**Background**

Schools teach gears and linkages in technology lessons to pupils of about 10 to 14. They want a wooden walking robot kit: a small two-legged machine that a pupil builds, runs and takes home, or that the school takes apart for the next class. The school runs the kits itself and pays for lost and broken pieces.

**Goals**

- It walks unaided on a level table, one foot after the other, and does not fall if the supply is cut at any point of the stride.
- With a fresh battery it covers at least 40 mm/s.
- The working drive can be seen in the finished robot.
- It reads as a creature with a face.
- A pupil builds it with a screwdriver and a small spanner, without glue, and can take it apart again.
- It is started and stopped without removing the battery. The battery is changed without tools.
- If a child holds a leg while it runs, nothing breaks.

**Constraints**

- Finished size: within 200 mm in length, width and height at every point of the stride.
- Mass: at most 250 g with its battery.
- Supply: one 9 V block, 6LR61, 48.5 x 26.5 x 17.5 mm, studs 12.7 mm apart, bought by the school.
- Use: dry classrooms, in short runs of a few minutes.
- Volume: 4,000 kits a year.
- Cost: at most 8 euros a kit without the battery, with any tooling spread over three years.
- Every piece can be replaced singly as a spare.

# The design

**What the brief asks in numbers**

The machine lifts itself at every step. At the 250 g limit, with a crank of 14 mm (decision 2), that takes 0.25 x 9.81 x 0.014 = 0.034 N m. The other load case is a child holding a leg, when the whole stall torque goes into that leg.

**1. Walking with one motor**

Servos at hip and ankle would need at least four drives and a controller, which 8 euros does not carry. I use one motor and two rigid legs. Each leg hangs on two equal cranks, so body, cranks and leg form a parallelogram and the foot stays level while it goes round a circle. The two sides are half a turn apart.

If only one shaft were driven, the second could flip the wrong way when the cranks line up with the leg. So a pinion midway between two equal gears drives both shafts, the same way round.

**2. Stride and torque**

- **Motor:** a bought gearmotor with a 48:1 box, wound for 9 V so that the battery does not overrun it. It gives 200 rpm free, 0.03 N m running and 0.08 N m stalled.
- **Cranks straight on its output:** 0.03 N m is less than the 0.034 N m needed, and 200 rpm means 400 steps a minute. This loses.
- **An open 3:1 stage:** 0.03 x 3 x 0.9 = 0.08 N m running, 0.22 N m stalled, 67 rpm. It is also the part that the class looks at.
- **Crank radius 14 mm:** a turn carries the robot 4 x 14 = 56 mm. The crank's end reaches 21 mm, and the motor's outer stub, 24 mm from the shaft, begins at 21.3 mm. A longer throw with this crank end would hit it.

**3. Standing on one foot**

The legs stand 45.1 mm either side of the middle, so a foot that stays on its own side cannot reach under the weight. Leaning the body over would need another motion. Instead each foot has two inward prongs of 68.5 mm, which reach 23 mm past the middle.

The prongs of the two feet swap places fore and aft. Where they overlap in plan, one foot is at least 22 mm higher, which leaves 19 mm between the boards. With the whole 2 N on one prong, 2 x 60.5 / (14 x 3² / 6) = 5.8 MPa, below the 23 MPa that EN 622-5 asks of 3 mm MDF for dry use. A gusset across each leg stiffens its joint with the foot, because the weight acts 45 mm inboard. One foot shape serves both sides, turned half a turn.

**4. A body from one sheet**

A moulded shell needs large tools for 4,000 a year. Twelve shapes, 32 pieces in all, are laser-cut from one 3 mm MDF, with no tooling, and a lost piece is cheap to cut again.

- **Width, 59 mm inside:** the battery with its snap and fuse is 54.6 mm long and lies across. Fore and aft it would not fit: only 44 mm remains between the front and rear boards.
- **Depth, 50 mm:** the gears are 37.4 mm across and clear the boards by 3.3 mm each way.
- **Face:** toothed jaws tie the side plates at the front and frame the gears. Two round eyes plug into the top.

**5. Joints that grip without glue**

Board comes 2.8 to 3.2 mm thick. Slots are 3.2 mm wide with small nibs 2.7 mm apart, so the thickest board enters and the thinnest is still held. Jaws and braces have T-heads outside the plates, which stop these spreading.

**6. Shafts, gears and cranks**

Wooden dowels have no flats to turn a gear or crank, so shafts, gears and pinion are injection moulded. That is three small tools.

- **Shafts, acetal:** 6 mm journals run dry in 6.3 mm holes in the side plates. Bearings would only add cost at 67 rpm.
- **Gears, acetal; pinion, PA6:** module 1, 36 and 12 teeth. Unlike plastics run well without grease. The 0.35 mm of backlash allows for the shafts' play.
- **Gear fit:** the bores slide, and only ribs and lands 0.6 mm long grip, so that thumbs can push them home.
- **Cranks, MDF:** each clicks over a split key between a shoulder and two barbs. A held leg's two cranks share 0.22 N m, which presses 8.5 MPa on the board at the key.
- **Crank pins:** an M3 x 18 screw forms its thread in crank and both washers. Pin load is 0.11 / 0.014 = 8 N. The stack with its lock nut is 16.2 mm, so a 16 mm screw would end inside the nut.

**7. Battery, leads and stopping**

The battery lies low on the bottom plate against the lower brace, under a hook-and-loop strap that closes underneath, away from the gears. With the strap open, the brace slides out and the battery follows. A keyed plug and socket behind the left leg replace a switch and cannot be joined the wrong way round. The motor's own strap pinches its leads and takes a light pull.

A resettable fuse sits in the red lead, on the back of the snap. Without it a stall would draw 9 / (12 + 2) = 0.64 A through the winding's 12 ohms and the battery's 2, and heat the motor with 0.64² x 12 = 4.9 W for as long as a leg is held. A short between the leads bypasses the winding and would draw 9 / 2 = 4.5 A.

- **It carries walking:** it holds 0.2 A. The motor takes 0.3 A at 0.03 N m and 0.64 A at 0.08 N m, so the 0.028 / 2.7 = 0.01 N m of lifting takes about 0.17 A.
- **It trips on a stall:** it trips at 0.4 A. With its own resistance, at most 4.5 ohms, a stall still draws 9 / 18.5 = 0.49 A. Once the plug is pulled, it cools and resets.

**Making**

- MDF pieces: CO2 laser; the eye's ring is scored in the same run.
- Shafts, gears, pinion: injection moulding, with walls of about 1.5 to 3.7 mm.
- Bought: gearmotor, M3 screws and nuts, battery snap with the fuse in its red lead, connector pair, strap. The plug's leads are soldered to the motor before packing.

**Assembly**

1. Press top and bottom plates into the left side plate; bolt on the motor and push on the pinion.
2. Push each gear up to its shaft's collar. Insert the shafts with a timing rib of each gear pointing at the pinion.
3. Close with the right side plate; add the spacers.
4. Build each leg: gusset into foot, leg over it, then cranks, screws, washers and lock nuts. Set the outer washer with a 0.2 mm slip of card.
5. Click the cranks on, the sides half a turn apart. A crank turned upright is reached through the leg's window.
6. Add battery and snap, braces, strap, jaws and eyes; join the plug.

For service, the lock nuts, outer washers and leg come off first; pinching a shaft's tip then frees its crank.

**Check against the brief**

- **Walks and stays up:** the prongs reach past the middle on both feet. Gearbox friction should hold the pose with the supply cut; if it does not, the body sinks until both feet stand. To be tested.
- **40 mm/s:** met by calculation. Lifting 205 g takes 0.028 of 0.22 N m, so speed falls by up to 13%, to 54 mm/s. Battery and fuse take up to 0.17 x 6.5 = 1.1 V more, and about 45 mm/s remains.
- **200 mm each way:** met. 160 mm wide, about 166 mm long with the leads, and 165.5 + 14 = 179.5 mm high at the top of a step.
- **250 g:** met, an estimated 205 g.
- **Visible drive, face:** met: the gears turn in the open mouth, below two eyes.
- **Hand tools, no glue:** to be tested with pupils. Pushing a gear home takes an estimated 45 to 80 N, and to take a crank off, the shaft's tip, which stands 2.2 mm out of it, must be pinched with the leg off. In the leg's window the tip reaches 3 mm from the shaft's centre and the window's end lies at 4 mm, which leaves no room for a finger. On the robot the crank screws' heads face the side plate, where no screwdriver reaches them, so it must also be tried whether the wood alone keeps the screws from turning while their lock nuts are undone; if not, they need a neck keyed into the crank.
- **Start, stop, battery change:** met, without tools.
- **Held leg:** to be tested. The shafts bow an estimated 0.5 mm at stall, which leaves a tooth contact ratio barely above 1; the journals' 0.15 mm of play takes it to about 0.9, so the shafts must first be made stiffer. The cranks' key seats are the most heavily pressed wood, with 17 MPa if play leaves one crank the whole torque. The board's crushing strength must be found, and the key widened if that is too low.
- **Single spares:** met; the gearmotor is replaced whole, with its plug, and so is the snap with its fuse.
- **8 euros:** not costed. One motor, one board, three small tools and no electronics but a fuse serve it. Quotes must be added up, with the tools spread over 12,000 kits.

Of these I accept only the third; the others stay open:

- A stall lies only a little above the fuse's 0.4 A, so it trips slowly, and with a battery below 0.4 x 18.5 = 7.4 V it may not trip at all. The motor then goes on heating with up to 0.4² x 12 = 1.9 W. Before release, the temperatures of the can and of the fuse's sleeve must be measured with a leg held, and the fuse must be tried over a few minutes' walking. If the can runs too hot, the fuse must trip lower and still hold the 0.17 A of walking; if the sleeve does, it needs better insulation.
- The left cranks pass the motor's stub with only 0.3 mm, which the play of journal and output, 0.15 mm each, uses up. The stub reaches 1 mm into the cranks' plane and must be cut 2 mm shorter, then tried at the loosest fits.
- The key lets a crank go on half a turn wrong, so the instructions must show it.
- Nibs crush, so slots grip less after many rebuilds. The schools must say how many they expect, and the grip be tested for as many.

design.py (build123d, millimetres) builds the pieces and their assembly, and ends with product, the parts list, where each made piece names the folder of its shop programs. Its other words: bodies: what moves as one, the first standing still; joins: how the copies of a body hold; joints: a tree, each at 0 in the pose drawn; loops: pins that close a linkage; couples: gears, screws, belts and cables; cables: drawn only; order: each copy with the way it comes from, and how far; show: about six seconds of the product at work; in_place: wound, tied or threaded where it sits; yearly: how many are made in a year; spec: the ratings, loads, sizes and flows of such a product; drives: what moves each axis; balances: it walks, flies, swims or balances; unit: two parts of one bought reducer or screw. Part 1 of 2:

FILE: design.py
"""A two-legged walking kit of laser-cut MDF, driven by one gearmotor."""

import math

from build123d import *


# Board and fits
BOARD = 3
BOARD_SCATTER = 0.2  # the board comes 2.8 to 3.2 thick: every slot passes the thickest, and its nibs still grip the thinnest
SLOT_WIDTH, SLOT_GRIP = BOARD + BOARD_SCATTER, BOARD - BOARD_SCATTER - 0.1
TIGHT = 0.2  # where the board's thickness plays no part, nibs stand this much too close and crush
BORE_PLAY = 0.1  # a gear's bore slides on its shaft, and only its short ribs and lands grip, so that two thumbs push it home
ROUND_TIGHT, LAND_ARC = 0.04, 10  # a narrow land on each round side of a gear's bore centres it
NIB_R, RIB_R = 0.6, 0.3  # a cut nib in the board, a moulded rib in a gear's bore
RIB_LENGTH, RIB_RAMP = 0.6, 1
M3_HOLE = 3.3
TAB_R = 0.5  # lead-in on the corners of tabs
RELIEF_R = 0.6  # in the corners of the side plates' notches
BRIDGE, BRIDGE_STUB = 0.6, 0.2

# Gear stage, 3:1
MODULE = 1
PRESSURE_ANGLE = 20
PINION_TEETH, GEAR_TEETH = 12, 36
SHIFT = 0.3  # profile shift, plus on the pinion and minus on the gears
BACKLASH, DEDENDUM = 0.35, 1.45  # the teeth run free though the shafts shift a third of a millimetre in their holes
PINION_WIDTH, GEAR_WIDTH = 6, 5
GEAR_X = -9
GEAR_WEB, GEAR_HUB_D, GEAR_RIM_D = 3, 11, 28.5  # recess in the gear's right face, for an even wall
GEAR_DRAFT, GEAR_FILLET = 3, 1.2
MARK_WIDTH, MARK_LENGTH, MARK_HEIGHT, MARK_R = 1.5, 5, 0.6, 10  # two timing ribs in that recess: with the cranks level, one on each gear points at the pinion
PINION_HUB_D = 8.5  # the hub seats on the shoulder of the gearmotor's output
LEAD_IN, BORE_LEAD = 0.4, 0.6
CENTRES = MODULE * (PINION_TEETH + GEAR_TEETH) / 2

# Heights of the axes, with both feet on the floor
MOTOR_Z = 82
LOWER_Z, UPPER_Z = SHAFT_ZS = (MOTOR_Z - CENTRES, MOTOR_Z + CENTRES)

# Body
BODY_INSIDE = 59
INNER_X = BODY_INSIDE / 2
OUTER_X = INNER_X + BOARD
SIDE_DEPTH, SIDE_HEIGHT, SIDE_CORNER = 50, 130, 7
SIDE_Z = 8.5
SIDE_WEB = 3  # between a plate's slot and the end of the side plate
BOTTOM_Z = SIDE_Z + SIDE_WEB
TOP_Z = SIDE_Z + SIDE_HEIGHT - SIDE_WEB - BOARD
SIDE_SCALLOP_R, SIDE_BRIDGE_Z = 6, 97
OUTPUT_HOLE = 5.7  # centres the gearmotor's output between the shafts
TOP_DEPTH, TOP_CORNER, TOP_TAB = 50, 4, 20
BOTTOM_DEPTH, BOTTOM_CORNER, BOTTOM_TAB = 60, 7, 30
HATCH_X, HATCH_LENGTH, HATCH_WIDTH, HATCH_BAR = -18, 22, 8, 14  # I-shaped opening in the bottom plate, sizes

# Jaws and braces hang by their necks in notches of the side plates
LOWER_NECK_Z, UPPER_NECK_Z = NECK_ZS = (27, 122)
NECK, HEAD_WIDTH, HEAD_HEIGHT = 5, 1.5, 8
JAW_BACK, JAW_CORNER = 9.5, 8
FANG_X, FANG_ROOT_X, FANG_LENGTH, FANG_TIP_R, FANG_BULGE = 26.5, 23.2, 23.5, 0.7, 0.4
TOOTH_R = 1.2
# From fang to fang, each tooth's left side, right side and tip, and the height at which the gap after it ends
TEETH = [(-22.6, -18, -4.2, 0.5), (-17, -12, -3.4, 3.2), (-11.4, -3.6, 1.7, 3.2), (-3, 2.5, -2.5, 2.1), (3.1, 10.3, 0.6, 4.5), (11.3, 16.2, 0.6, 2.1), (16.8, 22.6, -6, -NECK / 2)]
BRACE_BAR, BRACE_CORNER, BRACE_DIP_X, BRACE_RAMP = 7.5, 5, 18, 3
DOOR_PLAY = 0.3  # the lower brace is the battery's door: it slides in notches without nibs, and the battery strap keeps it there

# Eyes
EYE_D, PUPIL_D, EYE_TAB, EYE_TAB_LENGTH = 30, 15, 6, 5
EYE_X, EYE_Y = 17, 16
SCORE_WIDTH, SCORE_DEPTH = 0.6, 0.3

# Shafts and cranks
SHAFT_D, SHAFT_FLATS = 7.5, 3.6  # between the side plates, where its shoulders set the end play
JOURNAL_D, SHAFT_HOLE = 6, 6.3
END_PLAY = 0.25
STOP_D, STOP_LENGTH = 10, 2  # the gear is pressed home against this collar
KEY_WIDTH, KEY_THICK, KEY_NIB_PITCH = 5.2, 2.8, 3.4  # the crank's seat: its flats press 8.5 MPa on the board with the motor stalled, 1.2 walking
TIP_LENGTH, TIP_D, TIP_FLATS = 2, 4.6, 2  # the slit tip springs through the crank, and its two barbs catch 0.4 behind it
SLIT_WIDTH, SLIT_X = 1.8, 33
CRANK_X = 37.5  # the shoulder on which a crank seats
BARB_X = CRANK_X + SLOT_WIDTH
SPACER_D, SPACER_X = 14.5, 33.5  # it lies loose on the journal, between side plate and crank
THROW, CRANK_WIDTH = 14, 14  # each step lifts the body 14 and the free foot 28, and a turn carries the robot 56
PIN_PILOT = 2.8  # the M3 pin forms its thread in crank and washers; the inner washer, run up tight, clamps the crank to the head
WASHER_D = 6.5
PIN_LENGTH = 18
MOTOR_SCREW_LENGTH = 25
PIN_PLAY = 0.2  # the outer washer is run up to a slip of card this thick on the leg, and the lock nut then up to the washer
LEG_X = CRANK_X + 2.5 * BOARD + PIN_PLAY / 2  # middle plane of a leg

# Legs
LEG_WIDTH, LEG_TOP = 48, 117
WINDOW_WIDTH, WINDOW_HEIGHT = 15, 28
LEG_SCALLOP_R, LEG_SCALLOP_Z = 5, 42
LEG_TAB, LEG_TAB_Y = 12, 13  # two tabs in the foot
LAP_Z = 15  # leg and gusset are halved into each other here
GUSSET_IN, GUSSET_OUT, GUSSET_POST, GUSSET_TOP = 5.5, 20.5, 24.5, 27
GUSSET_TAB, GUSSET_TAB_X = 10, 12  # the gusset stands on the foot, with one short tab in it
LEG_BRIDGE_ZS = (35, 82)

# Feet, from the middle of the leg; the long end leads on the right foot and trails on the left
RAIL_IN, RAIL_OUT = 8, 10.5
PRONG_REACH, TOE_REACH, SPUR_REACH, SPUR_WIDTH = 68.5, 35, 22.5, 13
LONG_END, LONG_PRONG = 68, 14
SHORT_END, SHORT_PRONG = 65, 14
TOE_Y = 48
FOOT_FILLET, PRONG_R, PRONG_HEEL_R = 6, 10, 2
FOOT_BRIDGES = [(-51.5, -LONG_END, 0), (-36, SHORT_END, 0), (-RAIL_IN, -44, 90)]  # x, y, and the way of the edge

# TT gearmotor, from its output axis: x toward the can, z along the output
CASE_NOSE, CASE_TAIL, CASE_HEIGHT, CASE_WIDTH, CASE_CORNER, CASE_WALL = 11.2, 25.8, 22.4, 18.8, 4, 1.2
CRADLE_END, CRADLE_WIDTH = 36, 17
LUG, LUG_THICK = 5, 2.6
MOUNT_X, MOUNT_PITCH, MOUNT_D = 20, 17.5, 3.1
OUTPUT_D, OUTPUT_FLATS, OUTPUT_LENGTH, OUTPUT_STUB = 5.4, 3.7, 36.8, 8
CAN_D, CAN_FLATS, CAN_LENGTH, CAN_WALL = 20, 15, 20, 0.6
CAP_LENGTH, CAP_WALL, BUSH_D, BUSH_LENGTH = 5, 1.2, 6, 1.6
CAN_END = CASE_TAIL + CAN_LENGTH
CAP_END = CAN_END + CAP_LENGTH
TAG_Y, TAG_HEIGHT = 6, 2
VENT_X, VENT = 28, (0.8, 3.5)  # slit in each round side of the can
STRAP_WIDTH, STRAP_THICK, HOOK_X, HOOK = 8, 0.8, 30, (2.5, 4.5)
MOTOR_X = -INNER_X + CASE_WIDTH / 2
OUTPUT_SHOULDER_X = MOTOR_X + OUTPUT_LENGTH / 2 - OUTPUT_STUB

# Inside the gearmotor: 8:24, 9:36, 15:30 and 15:30 give 48:1
FINE_MODULE, FINE_PLAY = 0.5, 0.1
ROTOR_TEETH, CROWN_TEETH, CROWN_PINION_TEETH, SECOND_TEETH, STAGE_PINION_TEETH, STAGE_TEETH = 8, 24, 9, 36, 15, 30
FINE_SHIFT = 0.45
ARBOR_X = FINE_MODULE * (STAGE_PINION_TEETH + STAGE_TEETH) / 2
ARBOR_D, SPINDLE_D = 2, 2
CROWN_Z, SECOND_Z, THIRD_Z, FINAL_Z, STACK_TOP = -4.6, -1.3, 2.9, 4.7, 6.8  # underside of each wheel
WHEEL_WIDTH = 1.6
CASE_SCREW_X, CASE_SCREW_Y, CASE_SCREW_D, CASE_SCREW_SINK, CASE_BOSS_R = 23, 5.6, 2, 1.6, 2.3
ARMATURE_D, ARMATURE_X, ARMATURE_LENGTH = 12.6, 31, 9

# The kit is sold without its 9 V battery (6LR61, IEC 60086); here it is strapped to the bottom plate and the lower brace, with the snap on it
CELL_LENGTH, CELL_WIDTH, CELL_THICK, CELL_CORNER, STUD_HEIGHT, STUD_PITCH = 48.5, 26.5, 17.5, 2.5, 2.5, 12.7
STUD_DS = (5.7, 8.4)
SNAP_LENGTH, SNAP_WIDTH, SNAP_THICK, SNAP_RING = 26, 13, 2.5, 1.6
FUSE_WIDTH, FUSE_LENGTH, FUSE_THICK, FUSE_AT = 8, 12.5, 3.6, (4.5, 7)  # resettable fuse in its sleeve, on the snap's back; the red lead leaves it at FUSE_AT
CELL_REAR = SIDE_DEPTH / 2 - BOARD
CELL_FRONT = CELL_REAR - CELL_WIDTH
CELL_AT = (-22, CELL_REAR - CELL_WIDTH / 2, BOTTOM_Z + BOARD + CELL_THICK / 2)
BAND_X, BAND_WIDTH, BAND_THICK, BAND_LAP = 3.5, 10, 1.5, 24  # hook-and-loop strap, closed under the bottom plate and so away from the gears
BAND_SLOT = BAND_WIDTH + 2

PLUG_LENGTH, PLUG_POLE, PLUG_KEY, PLUG_PLAY = 14, 2.54, 0.8, 0.05
SOCKET_LENGTH, SOCKET_DEPTH, SOCKET_WALL = 14, 8, 1.2
CONTACT, CONTACT_GAP, CONTACT_LENGTH = 0.64, 0.56, 6  # the socket's square pins spread the plug's sprung contacts
PLUG_AT, PLUG_TILT = (-44, 56, 61.5), 55  # where the plug's nose meets the socket's floor
LEAD_D = 1.1  # 26 AWG; the motor's strap, 1 off the can, pinches it
COIL_R, COIL_TOPS = 4, [(79, 77), (73, 81), (67, 85)]  # the motor's spare lead is coiled behind the left leg: y and z of each turn's top
TUCK_YS = (39.5, 43.5)  # where the black and the red lead pass under the motor's strap

BASE = (Align.CENTER, Align.CENTER, Align.MIN)


def rounded_polygon(corners):
    """A face through (x, y) or (x, y, corner radius)."""
    with BuildSketch(mode=Mode.PRIVATE) as outline:
        with BuildLine():
            Polyline([c[:2] for c in corners], close=True)
        make_face()
        for x, y, radius in (c for c in corners if len(c) == 3):
            fillet(outline.vertices().sort_by_distance((x, y, 0))[0], radius)
    face = outline.face()
    return face if face.normal_at().Z > 0 else -face


def two_flats(diameter, flats, rotation=0):
    """A round section with two flats, which lie along x."""
    with BuildSketch(mode=Mode.PRIVATE) as section:
        Circle(diameter / 2)
        Rectangle(2 * diameter, flats, rotation=rotation, mode=Mode.INTERSECT)
    return section.face()


def gripping(opening, gap, pairs, pitch):
    """An opening along x with pairs of nibs, gap apart, on its two long sides."""
    with BuildSketch(mode=Mode.PRIVATE) as grip:
        add(opening)
        with GridLocations(pitch, gap + 2 * NIB_R, pairs, 2):
            Circle(NIB_R, mode=Mode.SUBTRACT)
    return grip.face()


def slot(length):
    """For a tab, across the board's thickness."""
    return gripping(Face(Wire.make_rect(length, SLOT_WIDTH)), SLOT_GRIP, 2, length / 2)


def notch(door=False):
    """For a neck, about the plate's edge, with reliefs in its corners."""
    with BuildSketch(mode=Mode.PRIVATE) as opening:
        if door:
            Rectangle(2 * BOARD, NECK + DOOR_PLAY)
        else:
            add(gripping(Face(Wire.make_rect(2 * BOARD, NECK)), NECK - TIGHT, 2, BOARD - RELIEF_R))
        with GridLocations(2 * BOARD - RELIEF_R, NECK, 2, 2):
            Circle(RELIEF_R)
    return opening.face()


def bridge_stubs(*places):
    with BuildSketch(mode=Mode.PRIVATE) as stubs:
        for x, y, along in places:
            with Locations((x, y)):
                Rectangle(BRIDGE, 2 * BRIDGE_STUB, rotation=along)
    return stubs.sketch


def ribbed_bore(diameter, flats, length):
    """A gear's bore, with a lead-in at its upper end; at its lower end, two ramped ribs on each flat and a ramped land on each round side."""
    land = (diameter - ROUND_TIGHT) / 2
    with BuildPart(mode=Mode.PRIVATE) as bore:
        extrude(two_flats(diameter + BORE_PLAY, flats + BORE_PLAY), amount=length)
        with GridLocations(diameter / 2, flats - TIGHT + 2 * RIB_R, 2, 2):
            Cylinder(RIB_R, RIB_LENGTH, align=BASE, mode=Mode.SUBTRACT)
            with Locations((0, 0, RIB_LENGTH)):
                Cone(RIB_R, 0, RIB_RAMP, align=BASE, mode=Mode.SUBTRACT)
        with BuildSketch(*(Plane.XZ.rotated((0, 0, side - LAND_ARC / 2)) for side in (0, 180))):
            Polygon((land, 0), (land + RIB_R, 0), (land + RIB_R, RIB_LENGTH + RIB_RAMP), (land, RIB_LENGTH), align=None)
        revolve(axis=Axis.Z, revolution_arc=LAND_ARC, mode=Mode.SUBTRACT)
        loft([Pos(0, 0, length - BORE_LEAD) * two_flats(diameter - LEAD_IN, flats - LEAD_IN), Pos(0, 0, length) * two_flats(diameter + 2 * LEAD_IN, flats + 2 * LEAD_IN)])
    return bore.part


def involute(module, teeth, shift=0.0, backlash=FINE_PLAY, phase=0.0, dedendum=1.25):
    """The face of a spur gear with round roots and one tooth at the angle phase."""
    alpha = math.radians(PRESSURE_ANGLE)
    pitch = module * teeth / 2
    base, root, tip = pitch * math.cos(alpha), pitch + module * (shift - dedendum), pitch + module * (shift + 1)
    thickness = module * (math.pi / 2 + 2 * shift * math.tan(alpha)) - backlash / 2

    def half_angle(radius):
        roll = math.acos(min(base / radius, 1))
        return thickness / (2 * pitch) + math.tan(alpha) - alpha - math.tan(roll) + roll

    def at(radius, angle):
        return radius * math.cos(angle), radius * math.sin(angle)

    while 2 * tip * half_angle(tip) < 0.25 * module:
        tip -= 0.02 * module
    foot, step = root + 0.35 * module, 2 * math.pi / teeth
    start = max(base, foot)
    if start - foot < 0.1 * module:
        foot = start
    radii = [start + (tip - start) * (k / 4) ** 1.5 for k in range(5)]
    with BuildSketch(mode=Mode.PRIVATE) as wheel:
        with BuildLine():
            for middle in (math.radians(phase) + k * step for k in range(teeth)):
                for side in (-1, 1):
                    Spline([at(r, middle + side * half_angle(r)) for r in radii])
                    if foot < start:
                        Line(at(foot, middle + side * half_angle(start)), at(start, middle + side * half_angle(start)))
                ThreePointArc(at(tip, middle - half_angle(tip)), at(tip, middle), at(tip, middle + half_angle(tip)))
                ThreePointArc(at(foot, middle + half_angle(start)), at(root, middle + step / 2), at(foot, middle + step - half_angle(start)))
        make_face()
    face = wheel.face()
    return face if face.normal_at().Z > 0 else -face


def necks():
    """The neck and T-head at each end of a jaw or brace."""
    with BuildSketch(mode=Mode.PRIVATE) as ends:
        with GridLocations(2 * INNER_X + SLOT_WIDTH - 1, 0, 2, 1):
            Rectangle(SLOT_WIDTH + 1, NECK)
        with GridLocations(2 * (INNER_X + SLOT_WIDTH) + HEAD_WIDTH, 0, 2, 1):
            Rectangle(HEAD_WIDTH, HEAD_HEIGHT)
    return ends.sketch


def make_side_plate():
    """x runs to the rear, y up from the floor."""
    with BuildPart() as plate:
        with BuildSketch():
            with Locations((0, SIDE_Z + SIDE_HEIGHT / 2)):
                RectangleRounded(SIDE_DEPTH, SIDE_HEIGHT, SIDE_CORNER)
            for z, tab in ((BOTTOM_Z, BOTTOM_TAB), (TOP_Z, TOP_TAB)):
                with Locations((0, z + BOARD / 2)):
                    add(slot(tab), mode=Mode.SUBTRACT)
            with Locations((0, UPPER_NECK_Z), (0, MOTOR_Z)), GridLocations(SIDE_DEPTH, 0, 2, 1):  # the middle pair stays empty
                add(notch(), mode=Mode.SUBTRACT)
            for side in (-1, 1):
                with Locations((side * SIDE_DEPTH / 2, LOWER_NECK_Z)):
                    add(notch(door=side > 0), mode=Mode.SUBTRACT)
            with Locations((0, MOTOR_Z)), GridLocations(SIDE_DEPTH, 2 * CENTRES, 2, 2):
                Circle(SIDE_SCALLOP_R, mode=Mode.SUBTRACT)
            add(bridge_stubs((-SIDE_DEPTH / 2, SIDE_BRIDGE_Z, 90)))
        extrude(amount=BOARD)
        with Locations([(0, z) for z in SHAFT_ZS]):
            Hole(SHAFT_HOLE / 2)
        with Locations((0, MOTOR_Z)):
            Hole(OUTPUT_HOLE / 2)
        with Locations((MOUNT_X, MOTOR_Z)), GridLocations(0, MOUNT_PITCH, 1, 2):  # TT gearmotor's M3 mounting holes
            Hole(M3_HOLE / 2)
    return plate.part


def make_top_plate():
    with BuildPart() as plate:
        with BuildSketch():
            RectangleRounded(BODY_INSIDE, TOP_DEPTH, TOP_CORNER)
            RectangleRounded(2 * OUTER_X, TOP_TAB, TAB_R)
            with GridLocations(2 * EYE_X, 2 * EYE_Y, 2, 2):  # the rear pair is a second place for the eyes
                add(slot(EYE_TAB), mode=Mode.SUBTRACT)
        extrude(amount=BOARD)
    return plate.part


def make_bottom_plate():
    with BuildPart() as plate:
        with BuildSketch():
            RectangleRounded(BODY_INSIDE, BOTTOM_DEPTH, BOTTOM_CORNER)
            RectangleRounded(2 * OUTER_X, BOTTOM_TAB, TAB_R)
            with Locations((HATCH_X, 0)):
                Rectangle(HATCH_WIDTH, HATCH_LENGTH, mode=Mode.SUBTRACT)
                with GridLocations(0, HATCH_LENGTH, 1, 2):
                    Rectangle(HATCH_BAR, BOARD, mode=Mode.SUBTRACT)
            with Locations((BAND_X, CELL_FRONT - BOARD / 2)):  # the battery strap comes up before the battery and goes down behind the brace
                Rectangle(BAND_SLOT, BOARD, mode=Mode.SUBTRACT)
            with Locations((BAND_X, BOTTOM_DEPTH / 2)):
                Rectangle(BAND_SLOT, BOTTOM_DEPTH - SIDE_DEPTH, mode=Mode.SUBTRACT)
        extrude(amount=BOARD)
    return plate.part


def make_jaw():
    """As the upper jaw, with the necks on y = 0."""
    with BuildPart() as jaw:
        with BuildSketch():
            gum = [(x, end) for (_, right, _, end), (left, *_) in zip(TEETH, TEETH[1:]) for x in (right, left)]
            add(rounded_polygon([(-INNER_X, JAW_BACK, JAW_CORNER), (-INNER_X, -NECK / 2), (TEETH[0][0], -NECK / 2), *gum,
                                 (TEETH[-1][1], -NECK / 2), (INNER_X, -NECK / 2), (INNER_X, JAW_BACK, JAW_CORNER)]))
            for left, right, tip, _ in TEETH:
                add(rounded_polygon([(left, JAW_BACK - 2), (left, tip, TOOTH_R), (right, tip, TOOTH_R), (right, JAW_BACK - 2)]))
            for side in (-1, 1):
                with BuildLine():
                    point = (side * FANG_X, FANG_TIP_R - FANG_LENGTH)
                    outer, inner = (point[0] + side * FANG_TIP_R, point[1]), (point[0] - side * FANG_TIP_R, point[1])
                    SagittaArc((side * INNER_X, -NECK / 2), outer, side * FANG_BULGE)
                    ThreePointArc(outer, (point[0], -FANG_LENGTH), inner)
                    Polyline(inner, (side * FANG_ROOT_X, -NECK / 2), (side * INNER_X, -NECK / 2))
                make_face()
            add(necks())
        extrude(amount=BOARD)
    return jaw.part


def make_brace():
    """The necks lie on y = 0."""
    with BuildPart() as brace:
        with BuildSketch():
            half = [(INNER_X, -BRACE_BAR, BRACE_CORNER), (INNER_X, HEAD_HEIGHT / 2), (BRACE_DIP_X + BRACE_RAMP, HEAD_HEIGHT / 2), (BRACE_DIP_X, 0)]
            add(rounded_polygon(half + [(-x, *rest) for x, *rest in reversed(half)]))
            add(necks())
        extrude(amount=BOARD)
    return brace.part


def make_eye():
    with BuildPart() as eye:
        with BuildSketch():
            Circle(EYE_D / 2)
            with Locations((0, -EYE_D / 2)):
                RectangleRounded(EYE_TAB, 2 * EYE_TAB_LENGTH, TAB_R)
        extrude(amount=BOARD)
        with BuildSketch(Plane.XY.offset(BOARD)):
            Circle((PUPIL_D + SCORE_WIDTH) / 2)
            Circle((PUPIL_D - SCORE_WIDTH) / 2, mode=Mode.SUBTRACT)
        extrude(amount=-SCORE_DEPTH, mode=Mode.SUBTRACT)
    return eye.part


def make_leg():
    """x runs fore and aft, y up from the floor."""
    shoulder = LEG_TOP - LEG_WIDTH / 2
    with BuildPart() as leg:
        with BuildSketch():
            with Locations((0, (BOARD + shoulder) / 2)):
                Rectangle(LEG_WIDTH, shoulder - BOARD)
            with Locations((0, shoulder)):
                Circle(LEG_WIDTH / 2)
            with Locations((0, BOARD)), GridLocations(2 * LEG_TAB_Y, 0, 2, 1):
                RectangleRounded(LEG_TAB, 2 * BOARD, TAB_R)
            add(slot(2 * LAP_Z), rotation=90, mode=Mode.SUBTRACT)
            with Locations((0, MOTOR_Z)):
                SlotOverall(WINDOW_HEIGHT, WINDOW_WIDTH, rotation=90, mode=Mode.SUBTRACT)
            with Locations((0, LEG_SCALLOP_Z)), GridLocations(LEG_WIDTH, 0, 2, 1):
                Circle(LEG_SCALLOP_R, mode=Mode.SUBTRACT)
            add(bridge_stubs(*((side * LEG_WIDTH / 2, z, 90) for side, z in zip((-1, 1), LEG_BRIDGE_ZS))))
        extrude(amount=BOARD)
        with Locations([(0, z) for z in SHAFT_ZS]):
            Hole(M3_HOLE / 2)
    return leg.part


def make_foot():
    """As the right foot: x runs outward from the leg."""
    long_toe, short_toe, spur = (LONG_END - TOE_Y - 1) / 2, (SHORT_END - TOE_Y - 1) / 2, SPUR_WIDTH / 2
    with BuildPart() as foot:
        with BuildSketch():
            add(rounded_polygon([
                (-PRONG_REACH, -LONG_END, PRONG_R), (TOE_REACH, -LONG_END, long_toe), (TOE_REACH, -TOE_Y, long_toe), (RAIL_OUT, -TOE_Y, FOOT_FILLET),
                (RAIL_OUT, -spur, FOOT_FILLET), (SPUR_REACH, -spur), (SPUR_REACH, spur), (RAIL_OUT, spur, FOOT_FILLET),
                (RAIL_OUT, TOE_Y, FOOT_FILLET), (TOE_REACH, TOE_Y, short_toe), (TOE_REACH, SHORT_END, short_toe), (-PRONG_REACH, SHORT_END, PRONG_R),
                (-PRONG_REACH, SHORT_END - SHORT_PRONG, PRONG_HEEL_R), (-RAIL_IN, SHORT_END - SHORT_PRONG),
                (-RAIL_IN, LONG_PRONG - LONG_END), (-PRONG_REACH, LONG_PRONG - LONG_END, PRONG_HEEL_R)]))
            with GridLocations(0, 2 * LEG_TAB_Y, 1, 2):
                add(slot(LEG_TAB), rotation=90, mode=Mode.SUBTRACT)
            with Locations((GUSSET_TAB_X, 0)):
                add(slot(GUSSET_TAB), mode=Mode.SUBTRACT)
            add(bridge_stubs(*FOOT_BRIDGES))
        extrude(amount=BOARD)
    return foot.part


def make_gusset():
    """x runs outward from the leg, y up from the floor."""
    with BuildPart() as gusset:
        with BuildSketch():
            lap = SLOT_WIDTH / 2
            Polygon((-GUSSET_IN, BOARD), (GUSSET_OUT, BOARD), (lap, GUSSET_TOP), (lap, LAP_Z),
                    (-lap, LAP_Z), (-lap, GUSSET_POST), (-GUSSET_IN, GUSSET_POST), align=None)
            with Locations((GUSSET_TAB_X, BOARD)):
                RectangleRounded(GUSSET_TAB, 2 * BOARD, TAB_R)
        extrude(amount=BOARD)
    return gusset.part


def make_crank():
    with BuildPart() as crank:
        with BuildSketch():
            with Locations((THROW / 2, 0)):
                SlotCenterToCenter(THROW, CRANK_WIDTH)
            add(gripping(Face(Wire.make_rect(KEY_WIDTH, KEY_THICK)), KEY_THICK - TIGHT, 2, KEY_NIB_PITCH), mode=Mode.SUBTRACT)
        extrude(amount=BOARD)
        with Locations((THROW, 0)):
            Hole(PIN_PILOT / 2)
    return crank.part


def make_spacer():
    with BuildPart() as spacer:
        Cylinder(SPACER_D / 2, BOARD, align=BASE)
        Hole(SHAFT_HOLE / 2)
    return spacer.part


def make_washer():
    with BuildPart() as washer:
        Cylinder(WASHER_D / 2, BOARD, align=BASE)
        Hole(PIN_PILOT / 2)
    return washer.part


def make_shaft():
    """z runs to the right, from the middle of the robot."""
    tip, journal = BARB_X + TIP_LENGTH, two_flats(JOURNAL_D, SHAFT_FLATS)
    with BuildPart() as shaft:
        extrude(two_flats(SHAFT_D, SHAFT_FLATS), amount=INNER_X - END_PLAY)
        extrude(journal, amount=CRANK_X)
        with BuildSketch(Plane.XY.offset(CRANK_X)):
            Rectangle(KEY_WIDTH, KEY_THICK)
        extrude(amount=BARB_X - CRANK_X)
        loft([Pos(0, 0, BARB_X) * two_flats(JOURNAL_D, KEY_THICK), Pos(0, 0, tip) * two_flats(TIP_D, TIP_FLATS)])
        with BuildSketch(Plane.XZ):
            with Locations((0, tip)):
                SlotOverall(2 * (tip - SLIT_X), SLIT_WIDTH, rotation=90)
        extrude(amount=SHAFT_FLATS, both=True, mode=Mode.SUBTRACT)
        mirror(about=Plane.XY)
        with BuildSketch(Plane.XY.offset(GEAR_X + GEAR_WIDTH)):
            add(two_flats(STOP_D, SHAFT_FLATS))
        extrude(amount=STOP_LENGTH)
    return shaft.part


def make_gear():
    with BuildPart() as gear:
        extrude(involute(MODULE, GEAR_TEETH, -SHIFT, BACKLASH, phase=180 / GEAR_TEETH, dedendum=DEDENDUM), amount=GEAR_WIDTH)
        lean = (GEAR_WIDTH - GEAR_WEB) * math.tan(math.radians(GEAR_DRAFT))
        with BuildSketch(Plane.XZ):
            add(rounded_polygon([(GEAR_HUB_D / 2, GEAR_WIDTH), (GEAR_HUB_D / 2 + lean, GEAR_WEB, GEAR_FILLET), (GEAR_RIM_D / 2 - lean, GEAR_WEB, GEAR_FILLET), (GEAR_RIM_D / 2, GEAR_WIDTH)]))
        revolve(axis=Axis.Z, mode=Mode.SUBTRACT)
        with BuildSketch(Plane.XY.offset(GEAR_WEB)):
            with GridLocations(0, 2 * MARK_R, 1, 2):
                SlotOverall(MARK_LENGTH, MARK_WIDTH, rotation=90)
        extrude(amount=MARK_HEIGHT)
        add(ribbed_bore(SHAFT_D, SHAFT_FLATS, GEAR_WIDTH), mode=Mode.SUBTRACT)
    return gear.part


def make_pinion():
    """z runs toward the gearmotor."""
    length = GEAR_X + PINION_WIDTH - OUTPUT_SHOULDER_X
    with BuildPart() as pinion:
        extrude(involute(MODULE, PINION_TEETH, SHIFT, BACKLASH, dedendum=DEDENDUM), amount=PINION_WIDTH)
        Cylinder(PINION_HUB_D / 2, length, align=BASE)
        fillet(pinion.edges(Select.NEW).filter_by(GeomType.CIRCLE).group_by(Axis.Z)[0], LEAD_IN)
        add(ribbed_bore(OUTPUT_D, OUTPUT_FLATS, length), rotation=(0, 0, 90), mode=Mode.SUBTRACT)  # TT gearmotor's output, 5.4 with flats of 3.7
    return pinion.part


# The gearmotor is bought whole; its parts share one frame, except the wheels, the arbor and the screws, which stand on their own axes.

def gearbox():
    """The yellow housing before it is split."""
    room = CASE_WIDTH / 2 - CASE_WALL
    with BuildPart() as case:
        for inset, mode in ((0, Mode.ADD), (CASE_WALL, Mode.SUBTRACT)):
            nose, tail, top, corner = inset - CASE_NOSE, CASE_TAIL - inset, CASE_HEIGHT / 2 - inset, CASE_CORNER - inset
            extrude(rounded_polygon([(nose, -top, corner), (tail, -top), (tail, top), (nose, top, corner)]), amount=CASE_WIDTH / 2 - inset, both=True, mode=mode)
        with BuildSketch(Plane.YZ.offset(CASE_TAIL)):
            add(two_flats(CASE_HEIGHT, CRADLE_WIDTH))
            add(two_flats(CAN_D, CAN_FLATS), mode=Mode.SUBTRACT)
        extrude(amount=CRADLE_END - CASE_TAIL)
        with BuildSketch():
            with Locations((-CASE_NOSE - LUG / 2 + 0.5, 0)):
                RectangleRounded(LUG + 1, LUG, 0.8)
            with Locations((-CASE_NOSE - LUG / 2, 0)):
                Circle(1.4, mode=Mode.SUBTRACT)
        extrude(amount=LUG_THICK / 2, both=True)
        with Locations((MOUNT_X, 0)), GridLocations(0, MOUNT_PITCH, 1, 2):
            Cylinder(CASE_BOSS_R, 2 * room)
        with Locations((CASE_SCREW_X, 0)), GridLocations(0, 2 * CASE_SCREW_Y, 1, 2):
            Cylinder(CASE_BOSS_R, 2 * room)
        for x, radius, seat in ((0, 4, SECOND_Z), (ARBOR_X, 2, CROWN_Z)):  # thrust bosses
            with Locations((x, 0, -room)):
                Cylinder(radius, room + seat - FINE_PLAY, align=BASE)
            with Locations((x, 0, STACK_TOP + FINE_PLAY)):
                Cylinder(radius, room - STACK_TOP - FINE_PLAY, align=BASE)
        with Locations((ARBOR_X, 0, CASE_WIDTH / 2)):  # locating pip
            Cylinder(2, 1.8, align=BASE)
        with Locations((HOOK_X, 0, 0)):  # hooks for the strap
            for side in (-1, 1):
                with Locations((0, 0, side * (CRADLE_WIDTH + STRAP_THICK) / 2)):
                    Box(*HOOK, STRAP_THICK)
        Hole((OUTPUT_D + FINE_PLAY) / 2)
        with Locations((MOUNT_X, 0)), GridLocations(0, MOUNT_PITCH, 1, 2):
            Hole(MOUNT_D / 2)
        with Locations((ARBOR_X, 0)):
            Cylinder(ARBOR_D / 2, 2 * room, mode=Mode.SUBTRACT)
        with Locations((CASE_SCREW_X, 0, CASE_WIDTH / 2)), GridLocations(0, 2 * CASE_SCREW_Y, 1, 2):
            CounterBoreHole(CASE_SCREW_D / 2, 1.9, CASE_SCREW_SINK, depth=16)
        with Locations(Plane.YZ.offset(CASE_TAIL)):
            Cylinder((BUSH_D + FINE_PLAY) / 2, 2 * CASE_WALL, mode=Mode.SUBTRACT)
    return case.part


def make_gearbox_base():
    with BuildPart() as half:
        add(gearbox())
        split(bisect_by=Plane.XY, keep=Keep.BOTTOM)
    return half.part


def make_gearbox_lid():
    with BuildPart() as half:
        add(gearbox())
        split(bisect_by=Plane.XY, keep=Keep.TOP)
    return half.part


def make_gearbox_screw():
    with BuildPart() as screw:
        Cylinder(1.75, 1.3, align=BASE)
        Cylinder(CASE_SCREW_D / 2, 13, align=(Align.CENTER, Align.CENTER, Align.MAX))
        with Locations((0, 0, 1.3)), PolarLocations(0, 2, angular_range=180):
            Box(2.2, 0.5, 1.4, mode=Mode.SUBTRACT)
    return screw.part


def make_gearbox_arbor():
    with BuildPart() as arbor:
        Cylinder(ARBOR_D / 2, CASE_WIDTH - 2 * CASE_WALL)
    return arbor.part


def make_motor_can():
    """Drawn steel can with its front bush and two ferrite magnets."""
    with BuildPart() as can:
        with BuildSketch(Plane.YZ.offset(CASE_TAIL)):
            add(two_flats(CAN_D, CAN_FLATS))
        extrude(amount=CAN_LENGTH)
        with BuildSketch(Plane.YZ.offset(CAN_END)):
            add(two_flats(CAN_D - 2 * CAN_WALL, CAN_FLATS - 2 * CAN_WALL))
        extrude(amount=CAN_WALL - CAN_LENGTH, mode=Mode.SUBTRACT)
        with BuildSketch(Plane.YZ.offset(ARMATURE_X - 2)):
            add(two_flats(CAN_D - 2 * CAN_WALL, ARMATURE_D - 1))
            Circle(ARMATURE_D / 2 + 0.4, mode=Mode.SUBTRACT)
        extrude(amount=ARMATURE_LENGTH + 4)
        with Locations((VENT_X, 0, 0)), GridLocations(0, CAN_D, 1, 2):
            Box(VENT[0], 3 * CAN_WALL, VENT[1], mode=Mode.SUBTRACT)
        with Locations(Plane.YZ.offset(CASE_TAIL - BUSH_LENGTH)):
            Cylinder(BUSH_D / 2, BUSH_LENGTH, align=BASE)
            Hole((SPINDLE_D + FINE_PLAY / 2) / 2)
    return can.part


def make_motor_cap():
    """End cap with the rear bush, the brushes and two solder tags."""
    with BuildPart() as cap:
        with BuildSketch(Plane.YZ.offset(CAN_END)):
            add(two_flats(CAN_D, CAN_FLATS))
        extrude(amount=CAP_LENGTH)
        fillet(cap.edges().group_by(Axis.X)[-1], 1)
        with BuildSketch(Plane.YZ.offset(CAN_END)):
            add(two_flats(CAN_D - 2 * CAP_WALL, CAN_FLATS - 2 * CAP_WALL))
        extrude(amount=CAP_LENGTH - CAP_WALL, mode=Mode.SUBTRACT)
        with Locations((CAN_END + 1.5, 0, 0)), GridLocations(0, 4.4, 1, 2):
            Box(1.6, 0.3, CAN_FLATS - 2 * CAP_WALL)
        with Locations((CAN_END + CAP_LENGTH / 2, 0, -CAN_FLATS / 2)), GridLocations(0, 2 * TAG_Y, 1, 2):
            Box(2, 0.5, 2 * TAG_HEIGHT)
        with Locations(Plane.YZ.offset(CAP_END)):
            Cylinder(BUSH_D / 2, BUSH_LENGTH, align=BASE)
            Hole((SPINDLE_D + FINE_PLAY / 2) / 2)
    return cap.part


def make_motor_strap():
    """Clear strap, hooked on both halves of the housing, round the end cap."""
    with BuildPart() as strap:
        with BuildSketch(Plane.XZ):
            for grow, mode in ((STRAP_THICK, Mode.ADD), (0, Mode.SUBTRACT)):
                end, half = CAP_END + grow, CRADLE_WIDTH / 2 + grow
                add(rounded_polygon([(HOOK_X - 3, -half), (end, -half, 2 + grow), (end, half, 2 + grow), (HOOK_X - 3, half)]), mode=mode)
        extrude(amount=STRAP_WIDTH / 2, both=True)
        with Locations((HOOK_X, 0, 0)):
            Box(*HOOK, CASE_HEIGHT, mode=Mode.SUBTRACT)
        with Locations(Plane.YZ.offset(CAP_END)):
            Hole((BUSH_D + FINE_PLAY) / 2)
    return strap.part


def make_rotor():
    """Spindle with pinion, three wound poles and commutator."""
    nose = ARBOR_X + FINE_MODULE * CROWN_TEETH / 2 - 1.5
    with BuildPart() as rotor:
        with Locations(Plane.YZ.offset(nose)):
            Cylinder(SPINDLE_D / 2, CAP_END + BUSH_LENGTH + 0.5 - nose, align=BASE)
        with BuildSketch(Plane.YZ.offset(nose)):
            add(involute(FINE_MODULE, ROTOR_TEETH, 0.2))
        extrude(amount=4)
        with BuildSketch(Plane.YZ.offset(ARMATURE_X)):
            Circle(ARMATURE_D / 2)
            with PolarLocations(ARMATURE_D / 2, 3):
                SlotOverall(7, 1.8, mode=Mode.SUBTRACT)
        extrude(amount=ARMATURE_LENGTH)
        with Locations(Plane.YZ.offset(ARMATURE_X + ARMATURE_LENGTH / 2)), PolarLocations(3.2, 3, 60):
            Box(3.4, 4, ARMATURE_LENGTH + 4)
        with Locations(Plane.YZ.offset(CASE_TAIL + CAN_WALL + FINE_PLAY)):
            Cylinder(2, CAP_END - CAP_WALL - CASE_TAIL - CAN_WALL - 2 * FINE_PLAY, align=BASE)
    return rotor.part


def make_crown_gear():
    pitch, root = FINE_MODULE * CROWN_TEETH / 2, CROWN_Z + 1.7
    with BuildPart() as gear:
        with Locations((0, 0, CROWN_Z)):
            Cylinder(pitch + 0.7, root - CROWN_Z, align=BASE)
        with Locations((0, 0, root)), PolarLocations(pitch, CROWN_TEETH, 180 / CROWN_TEETH):
            Wedge(1, 1.1, 0.7, 0, 0.27, 1, 0.43, rotation=(90, 0, 0), align=(Align.CENTER, Align.MIN, Align.CENTER))
        with BuildSketch(Plane.XY.offset(root)):
            add(involute(FINE_MODULE, CROWN_PINION_TEETH, FINE_SHIFT))
        extrude(amount=THIRD_Z - FINE_PLAY - root)
        Hole((ARBOR_D + FINE_PLAY) / 2)
    return gear.part


def compound_gear(wheel, bottom, top, bore):
    with BuildPart() as gear:
        with BuildSketch(Plane.XY.offset(bottom)):
            add(wheel)
        extrude(amount=WHEEL_WIDTH)
        with BuildSketch(Plane.XY.offset(bottom + WHEEL_WIDTH)):
            add(involute(FINE_MODULE, STAGE_PINION_TEETH))
        extrude(amount=top - bottom - WHEEL_WIDTH)
        Hole((bore + FINE_PLAY) / 2)
    return gear.part


def make_second_gear():
    return compound_gear(involute(FINE_MODULE, SECOND_TEETH, -FINE_SHIFT), SECOND_Z, FINAL_Z - FINE_PLAY, OUTPUT_D)


def make_third_gear():
    return compound_gear(involute(FINE_MODULE, STAGE_TEETH, phase=180 / STAGE_TEETH), THIRD_Z, STACK_TOP, ARBOR_D)


def make_output_shaft():
    with BuildPart() as shaft:
        extrude(two_flats(OUTPUT_D, OUTPUT_FLATS, 90), amount=OUTPUT_LENGTH / 2, both=True)
        chamfer(shaft.edges().group_by(Axis.Z)[0] + shaft.edges().group_by(Axis.Z)[-1], 0.3)
        Cylinder(OUTPUT_D / 2, OUTPUT_LENGTH - 2 * OUTPUT_STUB)
        with BuildSketch(Plane.XY.offset(FINAL_Z)):
            add(involute(FINE_MODULE, STAGE_TEETH))
        extrude(amount=STACK_TOP - FINAL_Z)
    return shaft.part


def make_battery():
    """The studs end at z = 0."""
    with BuildPart() as battery:
        with BuildSketch(Plane.XY.offset(STUD_HEIGHT)):
            RectangleRounded(CELL_WIDTH, CELL_THICK, CELL_CORNER)
        extrude(amount=CELL_LENGTH - STUD_HEIGHT)
        for side, diameter in zip((-1, 1), STUD_DS):
            with Locations((side * STUD_PITCH / 2, 0)):
                Cylinder(diameter / 2, STUD_HEIGHT, align=BASE)
    return battery.part


def make_battery_snap():
    with BuildPart() as snap:
        with BuildSketch():
            SlotOverall(SNAP_LENGTH, SNAP_WIDTH)
        extrude(amount=-SNAP_THICK)
        with Locations((*FUSE_AT, -SNAP_THICK)):  # the fuse
            Box(FUSE_WIDTH, FUSE_LENGTH, FUSE_THICK, align=(Align.CENTER, Align.MAX, Align.MAX))
        for side, diameter in zip((-1, 1), STUD_DS):
            with Locations((side * STUD_PITCH / 2, 0)):
                Cylinder(diameter / 2 + 0.6, SNAP_RING, align=BASE)
                Cylinder(diameter / 2, SNAP_RING, align=BASE, mode=Mode.SUBTRACT)
    return snap.part


def make_battery_strap():
    """As it lies round battery, lower brace and bottom plate: x runs to the rear, y up from the floor."""
    top, back = CELL_AT[2] + CELL_THICK / 2, SIDE_DEPTH / 2
    with BuildPart() as strap:
        with BuildSketch():
            inside = rounded_polygon([(CELL_FRONT, BOTTOM_Z), (back, BOTTOM_Z), (back, LOWER_NECK_Z), (CELL_REAR - CELL_CORNER / 2, top, CELL_CORNER), (CELL_FRONT, top, CELL_CORNER)])
            offset(inside, BAND_THICK)
            add(inside, mode=Mode.SUBTRACT)
            with Locations(((CELL_FRONT + back) / 2, BOTTOM_Z - 1.5 * BAND_THICK)):
                Rectangle(BAND_LAP, BAND_THICK)
        extrude(amount=BAND_WIDTH / 2, both=True)
    return strap.part


def plug_section(grow=0.0):
    """Two poles side by side, and the key that lets them in one way round only."""
    with BuildSketch(mode=Mode.PRIVATE) as section:
        Rectangle(2 * (PLUG_POLE + grow), PLUG_POLE + 2 * grow)
        with Locations((0, PLUG_POLE / 2)):
            Rectangle(2 * (PLUG_KEY + grow), 2 * (PLUG_KEY + grow))
    return section.face()


def make_jumper_plug():
    """The nose lies on z = 0."""
    with BuildPart() as plug:
        extrude(plug_section(), amount=PLUG_LENGTH)
        with GridLocations(PLUG_POLE, 0, 2, 1):
            Box(CONTACT_GAP, CONTACT_GAP, CONTACT_LENGTH + 1, align=BASE, mode=Mode.SUBTRACT)
    return plug.part


def make_jumper_socket():
    """The floor, with its two pins, lies on z = 0."""
    with BuildPart() as socket:
        with BuildSketch(Plane.XY.offset(SOCKET_DEPTH)):
            with Locations((0, PLUG_KEY / 2)):
                RectangleRounded(2 * (PLUG_POLE + SOCKET_WALL), PLUG_POLE + PLUG_KEY + 2 * SOCKET_WALL, SOCKET_WALL / 2)
        extrude(amount=-SOCKET_LENGTH)
        extrude(plug_section(PLUG_PLAY), amount=SOCKET_DEPTH, mode=Mode.SUBTRACT)
        with GridLocations(PLUG_POLE, 0, 2, 1):
            Box(CONTACT, CONTACT, CONTACT_LENGTH, align=BASE)
    return socket.part


def make_pan_screw(length):
    """ISO 7045 M3."""
    with BuildPart() as screw:
        with BuildSketch(Plane.XZ):
            with BuildLine():
                Polyline((1.6, 2.4), (0, 2.4), (0, -length), (1.15, -length), (1.5, 0.35 - length), (1.5, 0), (2.8, 0), (2.8, 1.05))
                RadiusArc((2.8, 1.05), (1.6, 2.4), -1.5)
            make_face()
        revolve(axis=Axis.Z)
        with Locations((0, 0, 2.4)), PolarLocations(0, 2, angular_range=180):
            Box(3, 0.7, 2.8, mode=Mode.SUBTRACT)
    return screw.part


def make_nut(nylon=False):
    """ISO 4032 M3, or ISO 10511 M3 with its nylon ring."""
    with BuildPart() as nut:
        with BuildSketch(Plane.XZ):
            Polygon((1.5, 0), (2.75, 0), (3.2, 0.35), (3.2, 2.05), (2.75, 2.4), *([(2.6, 2.4), (2.6, 3.6), (2.2, 4), (1.5, 4)] if nylon else [(1.5, 2.4)]), align=None)
        revolve(axis=Axis.Z)
        with BuildSketch():
            RegularPolygon(2.75, 6, major_radius=False)
        extrude(amount=4, mode=Mode.INTERSECT)
    return nut.part


def across(x, y=0.0, z=0.0, side=1):
    """A piece's z lies across the robot, toward that side; with side = -1 it is turned half a turn about the vertical."""
    return Location(Plane((x, y, z), x_dir=(0, side, 0), z_dir=(side, 0, 0)))


def facing(x, y, z, turn=0):
    """A piece's z points forward, and its y up."""
    return Location(Plane((x, y, z), x_dir=(1, 0, 0), z_dir=(0, -1, 0))) * Rot(0, 0, turn)

SIDES = (-1, 1)  # left, right: the left cranks point back, the right ones forward
PINS = [(side, -side * THROW, z) for side in SIDES for z in SHAFT_ZS]
MOUNT_ZS = [MOTOR_Z + side * MOUNT_PITCH / 2 for side in SIDES]
MOTOR = across(MOTOR_X, 0, MOTOR_Z)
PLUG = Pos(PLUG_AT) * Rot(-PLUG_TILT, 0, 0)

if __name__ == "__main__":
    side_plate, jaw, brace, eye = make_side_plate(), make_jaw(), make_brace(), make_eye()
    leg, foot, gusset = make_leg(), make_foot(), make_gusset()
    shaft, gear, spacer, crank, washer = make_shaft(), make_gear(), make_spacer(), make_crank(), make_washer()
    pin, lock_nut, motor_screw, motor_nut = make_pan_screw(PIN_LENGTH), make_nut(nylon=True), make_pan_screw(MOTOR_SCREW_LENGTH), make_nut()
    gearbox_screw = make_gearbox_screw()
    assembly = Compound(children=[
        *[across(x) * side_plate for x in (-OUTER_X, INNER_X)],  # Side plate
        Pos(0, 0, TOP_Z) * make_top_plate(),  # Top plate-1
        Pos(0, 0, BOTTOM_Z) * make_bottom_plate(),  # Bottom plate-1
        *[facing(0, BOARD - SIDE_DEPTH / 2, z, turn) * jaw for z, turn in zip(NECK_ZS, (180, 0))],  # Jaw
        *[facing(0, SIDE_DEPTH / 2, z) * brace for z in NECK_ZS],  # Brace
        *[facing(side * EYE_X, BOARD / 2 - EYE_Y, TOP_Z + BOARD + EYE_D / 2) * eye for side in SIDES],  # Eye
        *[across(side * (LEG_X - BOARD / 2), -side * THROW, 0, side) * leg for side in SIDES],  # Leg
        *[Pos(side * LEG_X, -side * THROW, 0) * Rot(0, 0, 90 - side * 90) * foot for side in SIDES],  # Foot
        *[Pos(side * LEG_X, -side * THROW, 0) * Rot(0, 0, 90 - side * 90) * facing(0, BOARD / 2, 0) * gusset for side in SIDES],  # Gusset
        *[across(0, 0, z) * shaft for z in SHAFT_ZS],  # Shaft
        *[across(GEAR_X, 0, z) * gear for z in SHAFT_ZS],  # Gear
        across(GEAR_X + PINION_WIDTH, 0, MOTOR_Z, -1) * make_pinion(),  # Pinion-1
        *[across(side * SPACER_X, 0, z, side) * spacer for side, y, z in PINS],  # Spacer
        *[across(side * CRANK_X, 0, z, side) * Rot(0, 0, 180) * crank for side, y, z in PINS],  # Crank
        *[across(side * x, y, z, side) * washer for x in (CRANK_X + BOARD, CRANK_X + 3 * BOARD + PIN_PLAY) for side, y, z in PINS],  # Washer
        *[across(side * CRANK_X, y, z, -side) * pin for side, y, z in PINS],  # Crank screw
        *[across(side * (CRANK_X + 4 * BOARD + PIN_PLAY), y, z, side) * lock_nut for side, y, z in PINS],  # Lock nut
        *[across(-OUTER_X, MOUNT_X, z, -1) * motor_screw for z in MOUNT_ZS],  # Motor screw
        *[across(CASE_WIDTH - INNER_X, MOUNT_X, z) * motor_nut for z in MOUNT_ZS],  # Motor nut
        MOTOR * make_gearbox_base(),  # Gearbox base-1
        MOTOR * make_gearbox_lid(),  # Gearbox lid-1
        *[MOTOR * Pos(CASE_SCREW_X, side * CASE_SCREW_Y, CASE_WIDTH / 2 - CASE_SCREW_SINK) * gearbox_screw for side in SIDES],  # Gearbox screw
        MOTOR * Pos(ARBOR_X, 0, 0) * make_gearbox_arbor(),  # Gearbox arbor-1
        MOTOR * make_motor_can(),  # Motor can-1
        MOTOR * make_motor_cap(),  # Motor cap-1
        MOTOR * make_motor_strap(),  # Motor strap-1
        MOTOR * make_rotor(),  # Rotor-1
        MOTOR * Pos(ARBOR_X, 0, 0) * make_crown_gear(),  # Crown gear-1
        MOTOR * make_second_gear(),  # Second gear-1
        MOTOR * Pos(ARBOR_X, 0, 0) * make_third_gear(),  # Third gear-1
        MOTOR * make_output_shaft(),  # Output shaft-1
        across(*CELL_AT) * make_battery(),  # Battery-1
        across(*CELL_AT) * make_battery_snap(),  # Battery snap-1
        across(BAND_X) * make_battery_strap(),  # Battery strap-1
        PLUG * make_jumper_plug(),  # Jumper plug-1
        PLUG * make_jumper_socket(),  # Jumper socket-1
    ])


X, Y = [1, 0, 0], [0, 1, 0]


def hinge(name, on, moves, at, axis=X):
    """Every axis turns all round."""
    return {"name": name, "type": "hinge", "on": on, "moves": moves, "at": at, "axis": axis}


def copies(name, *numbers):
    return [f"{name}-{n}" for n in numbers]


def cut(folder):
    return {"folder": folder, "material": "MDF", "finish": "MDF"}


def gearmotor(material, finish, grams):
    return {"bought": "TT gear motor with 48:1 gearbox, wound for 9 V, 0.3 A 200 rpm", "material": material, "finish": finish, "grams": grams}


def shaft_body(n):
    """Shaft n with all that turns with it."""
    ends = (n, n + 2)
    return [f"Shaft-{n}", f"Gear-{n}", *(c for name in ("Spacer", "Crank", "Washer", "Crank screw", "Lock nut") for c in copies(name, *ends)), *copies("Washer", n + 4, n + 6)]


def leg_steps(n, side):
    """Leg n with its foot and its two cranks."""
    pins, out, inward = (2 * n - 1, 2 * n), [side, 0, 0], [-side, 0, 0]
    return [{"put": [f"Foot-{n}"]},
            {"put": [f"Gusset-{n}"], "from": [0, 0, 1], "travel": 15},
            {"put": [f"Leg-{n}"], "from": [0, 0, 1], "travel": 35},
            *({"group": f"crank {p}", "steps": [{"put": [f"Crank-{p}"]}, {"put": [f"Crank screw-{p}"], "from": inward, "travel": 25},
                                                {"put": [f"Washer-{p}"], "from": out, "travel": 20}]} for p in pins),
            *({"put": [f"@crank {p}"], "from": inward, "travel": 20} for p in pins),
            {"put": copies("Washer", *(p + 4 for p in pins)), "from": out, "travel": 15},
            {"put": copies("Lock nut", *pins), "from": out, "travel": 15}]


def lead(pole, *way):
    return {"d": LEAD_D, "finish": "red plastic" if pole > 0 else "black plastic", "through": [["frame", list(at), list(toward)] for at, toward in way]}


def plug_end(pole, end):
    """Where a lead leaves the jumper plug (end 1) or its socket (end -1), and which way."""
    along = Vector(0, math.sin(math.radians(PLUG_TILT)), math.cos(math.radians(PLUG_TILT)))
    return Vector(PLUG_AT) + Vector(pole * PLUG_POLE / 2, 0, 0) + along * (PLUG_LENGTH if end > 0 else SOCKET_DEPTH - SOCKET_LENGTH), along * end


def under_strap(pole):
    """The way from the far side of the motor's strap, under it, to the tag: the strap takes a pull on the lead."""
    x, y, edge = MOTOR_X - (CAN_FLATS + CRADLE_WIDTH) / 4, TUCK_YS[pole > 0], STRAP_WIDTH / 2
    return [((x, y, MOTOR_Z - pole * edge), (0, 0, pole)), ((x, y, MOTOR_Z + pole * edge), (0, 0, pole)),
            ((x, CAN_END + CAP_LENGTH / 2 - 1, MOTOR_Z + pole * (TAG_Y + 1)), (0, 1, -0.3 * pole))]


def motor_lead(pole, *to_strap):
    """From the plug through three turns of spare lead to the motor."""
    way = [plug_end(pole, 1)]
    for turn, (y, z) in enumerate(COIL_TOPS):
        x = PLUG_AT[0] + pole * LEAD_D * 0.6 + turn * 2.4 * LEAD_D
        way += [((x, y + COIL_R, z - COIL_R), (0, 0, 1)), ((x, y, z), (0, -1, 0))]
        if turn < len(COIL_TOPS) - 1:
            way += [((x + LEAD_D, y - COIL_R - 3, z - COIL_R - 1), (0.1, -0.4, -1)), ((x + 2 * LEAD_D, y - 4, z - 2 * COIL_R - 2), (0.1, 1, 0))]
    return lead(pole, *way, *to_strap, *under_strap(pole))


def snap_lead(pole):
    """From the socket round the left side plate, and over the lower brace's shoulder, 14 from the gears, to the side of the snap; the red one to the fuse on its back."""
    apart = pole * LEAD_D * 0.6
    depth, y, z = (SNAP_THICK + FUSE_THICK / 2, *FUSE_AT) if pole > 0 else (SNAP_THICK / 2, apart, SNAP_WIDTH / 2)
    return lead(pole, plug_end(pole, -1), ((-36 + apart, 42, 48 - apart), (0.9, -0.7, -0.8)), ((-26 + apart, SIDE_DEPTH / 2, 38 - apart), (0.2, -1, -0.2)),
                ((CELL_AT[0] - depth, CELL_AT[1] + y, CELL_AT[2] + z), (0, 0, -1)))


GEARMOTOR_CASE = ["Gearbox base-1", "Gearbox lid-1", *copies("Gearbox screw", 1, 2), "Gearbox arbor-1", "Motor can-1", "Motor cap-1", "Motor strap-1"]
GEARMOTOR = [*GEARMOTOR_CASE, "Rotor-1", "Crown gear-1", "Second gear-1", "Third gear-1", "Output shaft-1"]
RATIO = GEAR_TEETH / PINION_TEETH

product = {
    "name": "Walking robot kit",
    "yearly": 4000,
    "pieces": {
        "Side plate": cut("side_plate"), "Top plate": cut("top_plate"), "Bottom plate": cut("bottom_plate"),
        "Jaw": cut("jaw"), "Brace": cut("brace"), "Eye": cut("eye"),
        "Leg": cut("leg"), "Foot": cut("foot"), "Gusset": cut("gusset"),
        "Crank": cut("crank"), "Spacer": cut("spacer"), "Washer": cut("washer"),
        "Shaft": {"folder": "shaft", "material": "acetal (POM)", "finish": "#ff6a14 plastic"},
        "Gear": {"folder": "gear", "material": "acetal (POM)", "finish": "#a4ee14 plastic"},
        "Pinion": {"folder": "pinion", "material": "PA6", "finish": "#a4ee14 plastic"},
        "Crank screw": {"bought": f"ISO7045 M3x{PIN_LENGTH}"}, "Lock nut": {"bought": "ISO10511 M3"},
        "Motor screw": {"bought": f"ISO7045 M3x{MOTOR_SCREW_LENGTH}"}, "Motor nut": {"bought": "ISO4032 M3"},
        "Gearbox base": gearmotor("ABS", "#f4dc0a plastic", 3.5), "Gearbox lid": gearmotor("ABS", "#f4dc0a plastic", 3.3),
        "Gearbox screw": gearmotor("steel", "zinc steel", 0.4), "Gearbox arbor": gearmotor("steel", "steel", 0.4),
        "Motor can": gearmotor("steel", "zinc steel", 10), "Motor cap": gearmotor("PA6", "black plastic", 1.2),
        "Motor strap": gearmotor("PVC", "clear", 0.5), "Rotor": gearmotor("steel", "copper", 6.5),
        "Crown gear": gearmotor("acetal (POM)", "white plastic", 0.5), "Second gear": gearmotor("acetal (POM)", "white plastic", 0.6),
        "Third gear": gearmotor("acetal (POM)", "white plastic", 0.5), "Output shaft": gearmotor("acetal (POM)", "white plastic", 1.5),
        "Battery": {"bought": "9 V alkaline battery 6LR61", "finish": "#4a3a1c paint", "material": "steel", "grams": 45},
        "Battery snap": {"bought": "9 V battery snap, T type, with two leads, the red one with a resettable fuse, 0.2 A hold, 0.4 A trip", "finish": "black plastic", "material": "PVC", "grams": 2.5},
        "Battery strap": {"bought": "hook-and-loop strap 10 x 125", "finish": "#4a3a1c fabric", "material": "fabric", "grams": 0.6},
        **{half: {"bought": "keyed two-pole connector pair, female plug and male socket, 2.54 pitch, 3 A", "finish": "black plastic", "material": "PA6", "grams": 0.5}
           for half in ("Jumper plug", "Jumper socket")},
    },
    "bodies": {
        "right leg": ["Leg-2", "Foot-2", "Gusset-2"], "left leg": ["Leg-1", "Foot-1", "Gusset-1"],
        "lower shaft": shaft_body(1), "upper shaft": shaft_body(2),
        "frame": [*(c for name in ("Side plate", "Jaw", "Brace", "Eye", "Motor screw", "Motor nut") for c in copies(name, 1, 2)),
                  "Top plate-1", "Bottom plate-1", *GEARMOTOR_CASE, "Battery-1", "Battery snap-1", "Battery strap-1", "Jumper plug-1", "Jumper socket-1"],
        "output": ["Output shaft-1", "Pinion-1"],
        "third gear": ["Third gear-1"], "second gear": ["Second gear-1"], "crown gear": ["Crown gear-1"], "rotor": ["Rotor-1"],
    },
    "joins": [
        *([piece, plate, "press"] for plate in copies("Side plate", 1, 2) for piece in ("Top plate-1", "Bottom plate-1", *copies("Jaw", 1, 2), "Brace-2")),
        *([eye, "Top plate-1", "press"] for eye in copies("Eye", 1, 2)),
        *([f"{a}-{n}", f"{b}-{n}", "press"] for n in (1, 2) for a, b in (("Gusset", "Foot"), ("Leg", "Foot"), ("Leg", "Gusset"), ("Gear", "Shaft"))),
        *([f"Crank-{k}", f"Shaft-{n}", kind] for n in (1, 2) for k in (n, n + 2) for kind in ("press", "snap")),
        *([f"Crank screw-{k}", piece, "press"] for k in (1, 2, 3, 4) for piece in (f"Crank-{k}", *copies("Washer", k, k + 4))),  # turned into tight holes
        ["Pinion-1", "Output shaft-1", "press"],
        *(["Battery strap-1", piece, "tie"] for piece in ("Battery-1", "Brace-1", "Bottom plate-1")),
        ["Battery snap-1", "Battery-1", "press"], ["Jumper plug-1", "Jumper socket-1", "press"],  # sprung studs and contacts
    ],
    "joints": [
        hinge("right pin", "right leg", "lower shaft", [LEG_X, -THROW, LOWER_Z]),
        hinge("lower shaft", "lower shaft", "frame", [0, 0, LOWER_Z], [-1, 0, 0]),
        hinge("upper shaft", "frame", "upper shaft", [0, 0, UPPER_Z]),
        hinge("left pin", "lower shaft", "left leg", [-LEG_X, THROW, LOWER_Z]),
        hinge("output", "frame", "output", [MOTOR_X, 0, MOTOR_Z]),
        hinge("third gear", "frame", "third gear", [MOTOR_X, ARBOR_X, MOTOR_Z]),
        hinge("second gear", "frame", "second gear", [MOTOR_X, 0, MOTOR_Z]),
        hinge("crown gear", "frame", "crown gear", [MOTOR_X, ARBOR_X, MOTOR_Z]),
        hinge("rotor", "frame", "rotor", [MOTOR_X, ARMATURE_X, MOTOR_Z], Y),
    ],
    "loops": [{"between": ["left leg", "upper shaft"], "at": [-LEG_X, THROW, UPPER_Z], "axis": X},
              {"between": ["right leg", "upper shaft"], "at": [LEG_X, -THROW, UPPER_Z], "axis": X}],
    "couples": [
        {"follows": "output", "drive": "lower shaft", "ratio": -RATIO, "between": ["Pinion-1", "Gear-1"]},
        {"follows": "upper shaft", "drive": "output", "ratio": -1 / RATIO, "between": ["Gear-2", "Pinion-1"]},
        {"follows": "third gear", "drive": "output", "ratio": -STAGE_TEETH / STAGE_PINION_TEETH, "between": ["Third gear-1", "Output shaft-1"], "unit": True},
        {"follows": "second gear", "drive": "third gear", "ratio": -STAGE_TEETH / STAGE_PINION_TEETH, "between": ["Second gear-1", "Third gear-1"], "unit": True},
        {"follows": "crown gear", "drive": "second gear", "ratio": -SECOND_TEETH / CROWN_PINION_TEETH, "between": ["Crown gear-1", "Second gear-1"], "unit": True},
        {"follows": "rotor", "drive": "crown gear", "ratio": CROWN_TEETH / ROTOR_TEETH, "between": ["Rotor-1", "Crown gear-1"], "unit": True},
    ],
    # At 9 V the gearmotor gives 200 rpm free, 0.03 N m running and 0.08 stalled; the open stage triples the torque, less a tenth. Lifting the body takes 0.03.
    # Stalled, the shafts bow 0.5 at the gears, and the teeth keep a contact ratio of 1.
    # The motor has no controller: it runs one way at the battery's voltage, which sags a little under load
    "drives": [{"joint": "lower shaft", "by": ["Motor can-1", "Rotor-1"], "rated": 0.08, "peak": 0.22, "speed": 400}],
    "balances": True,
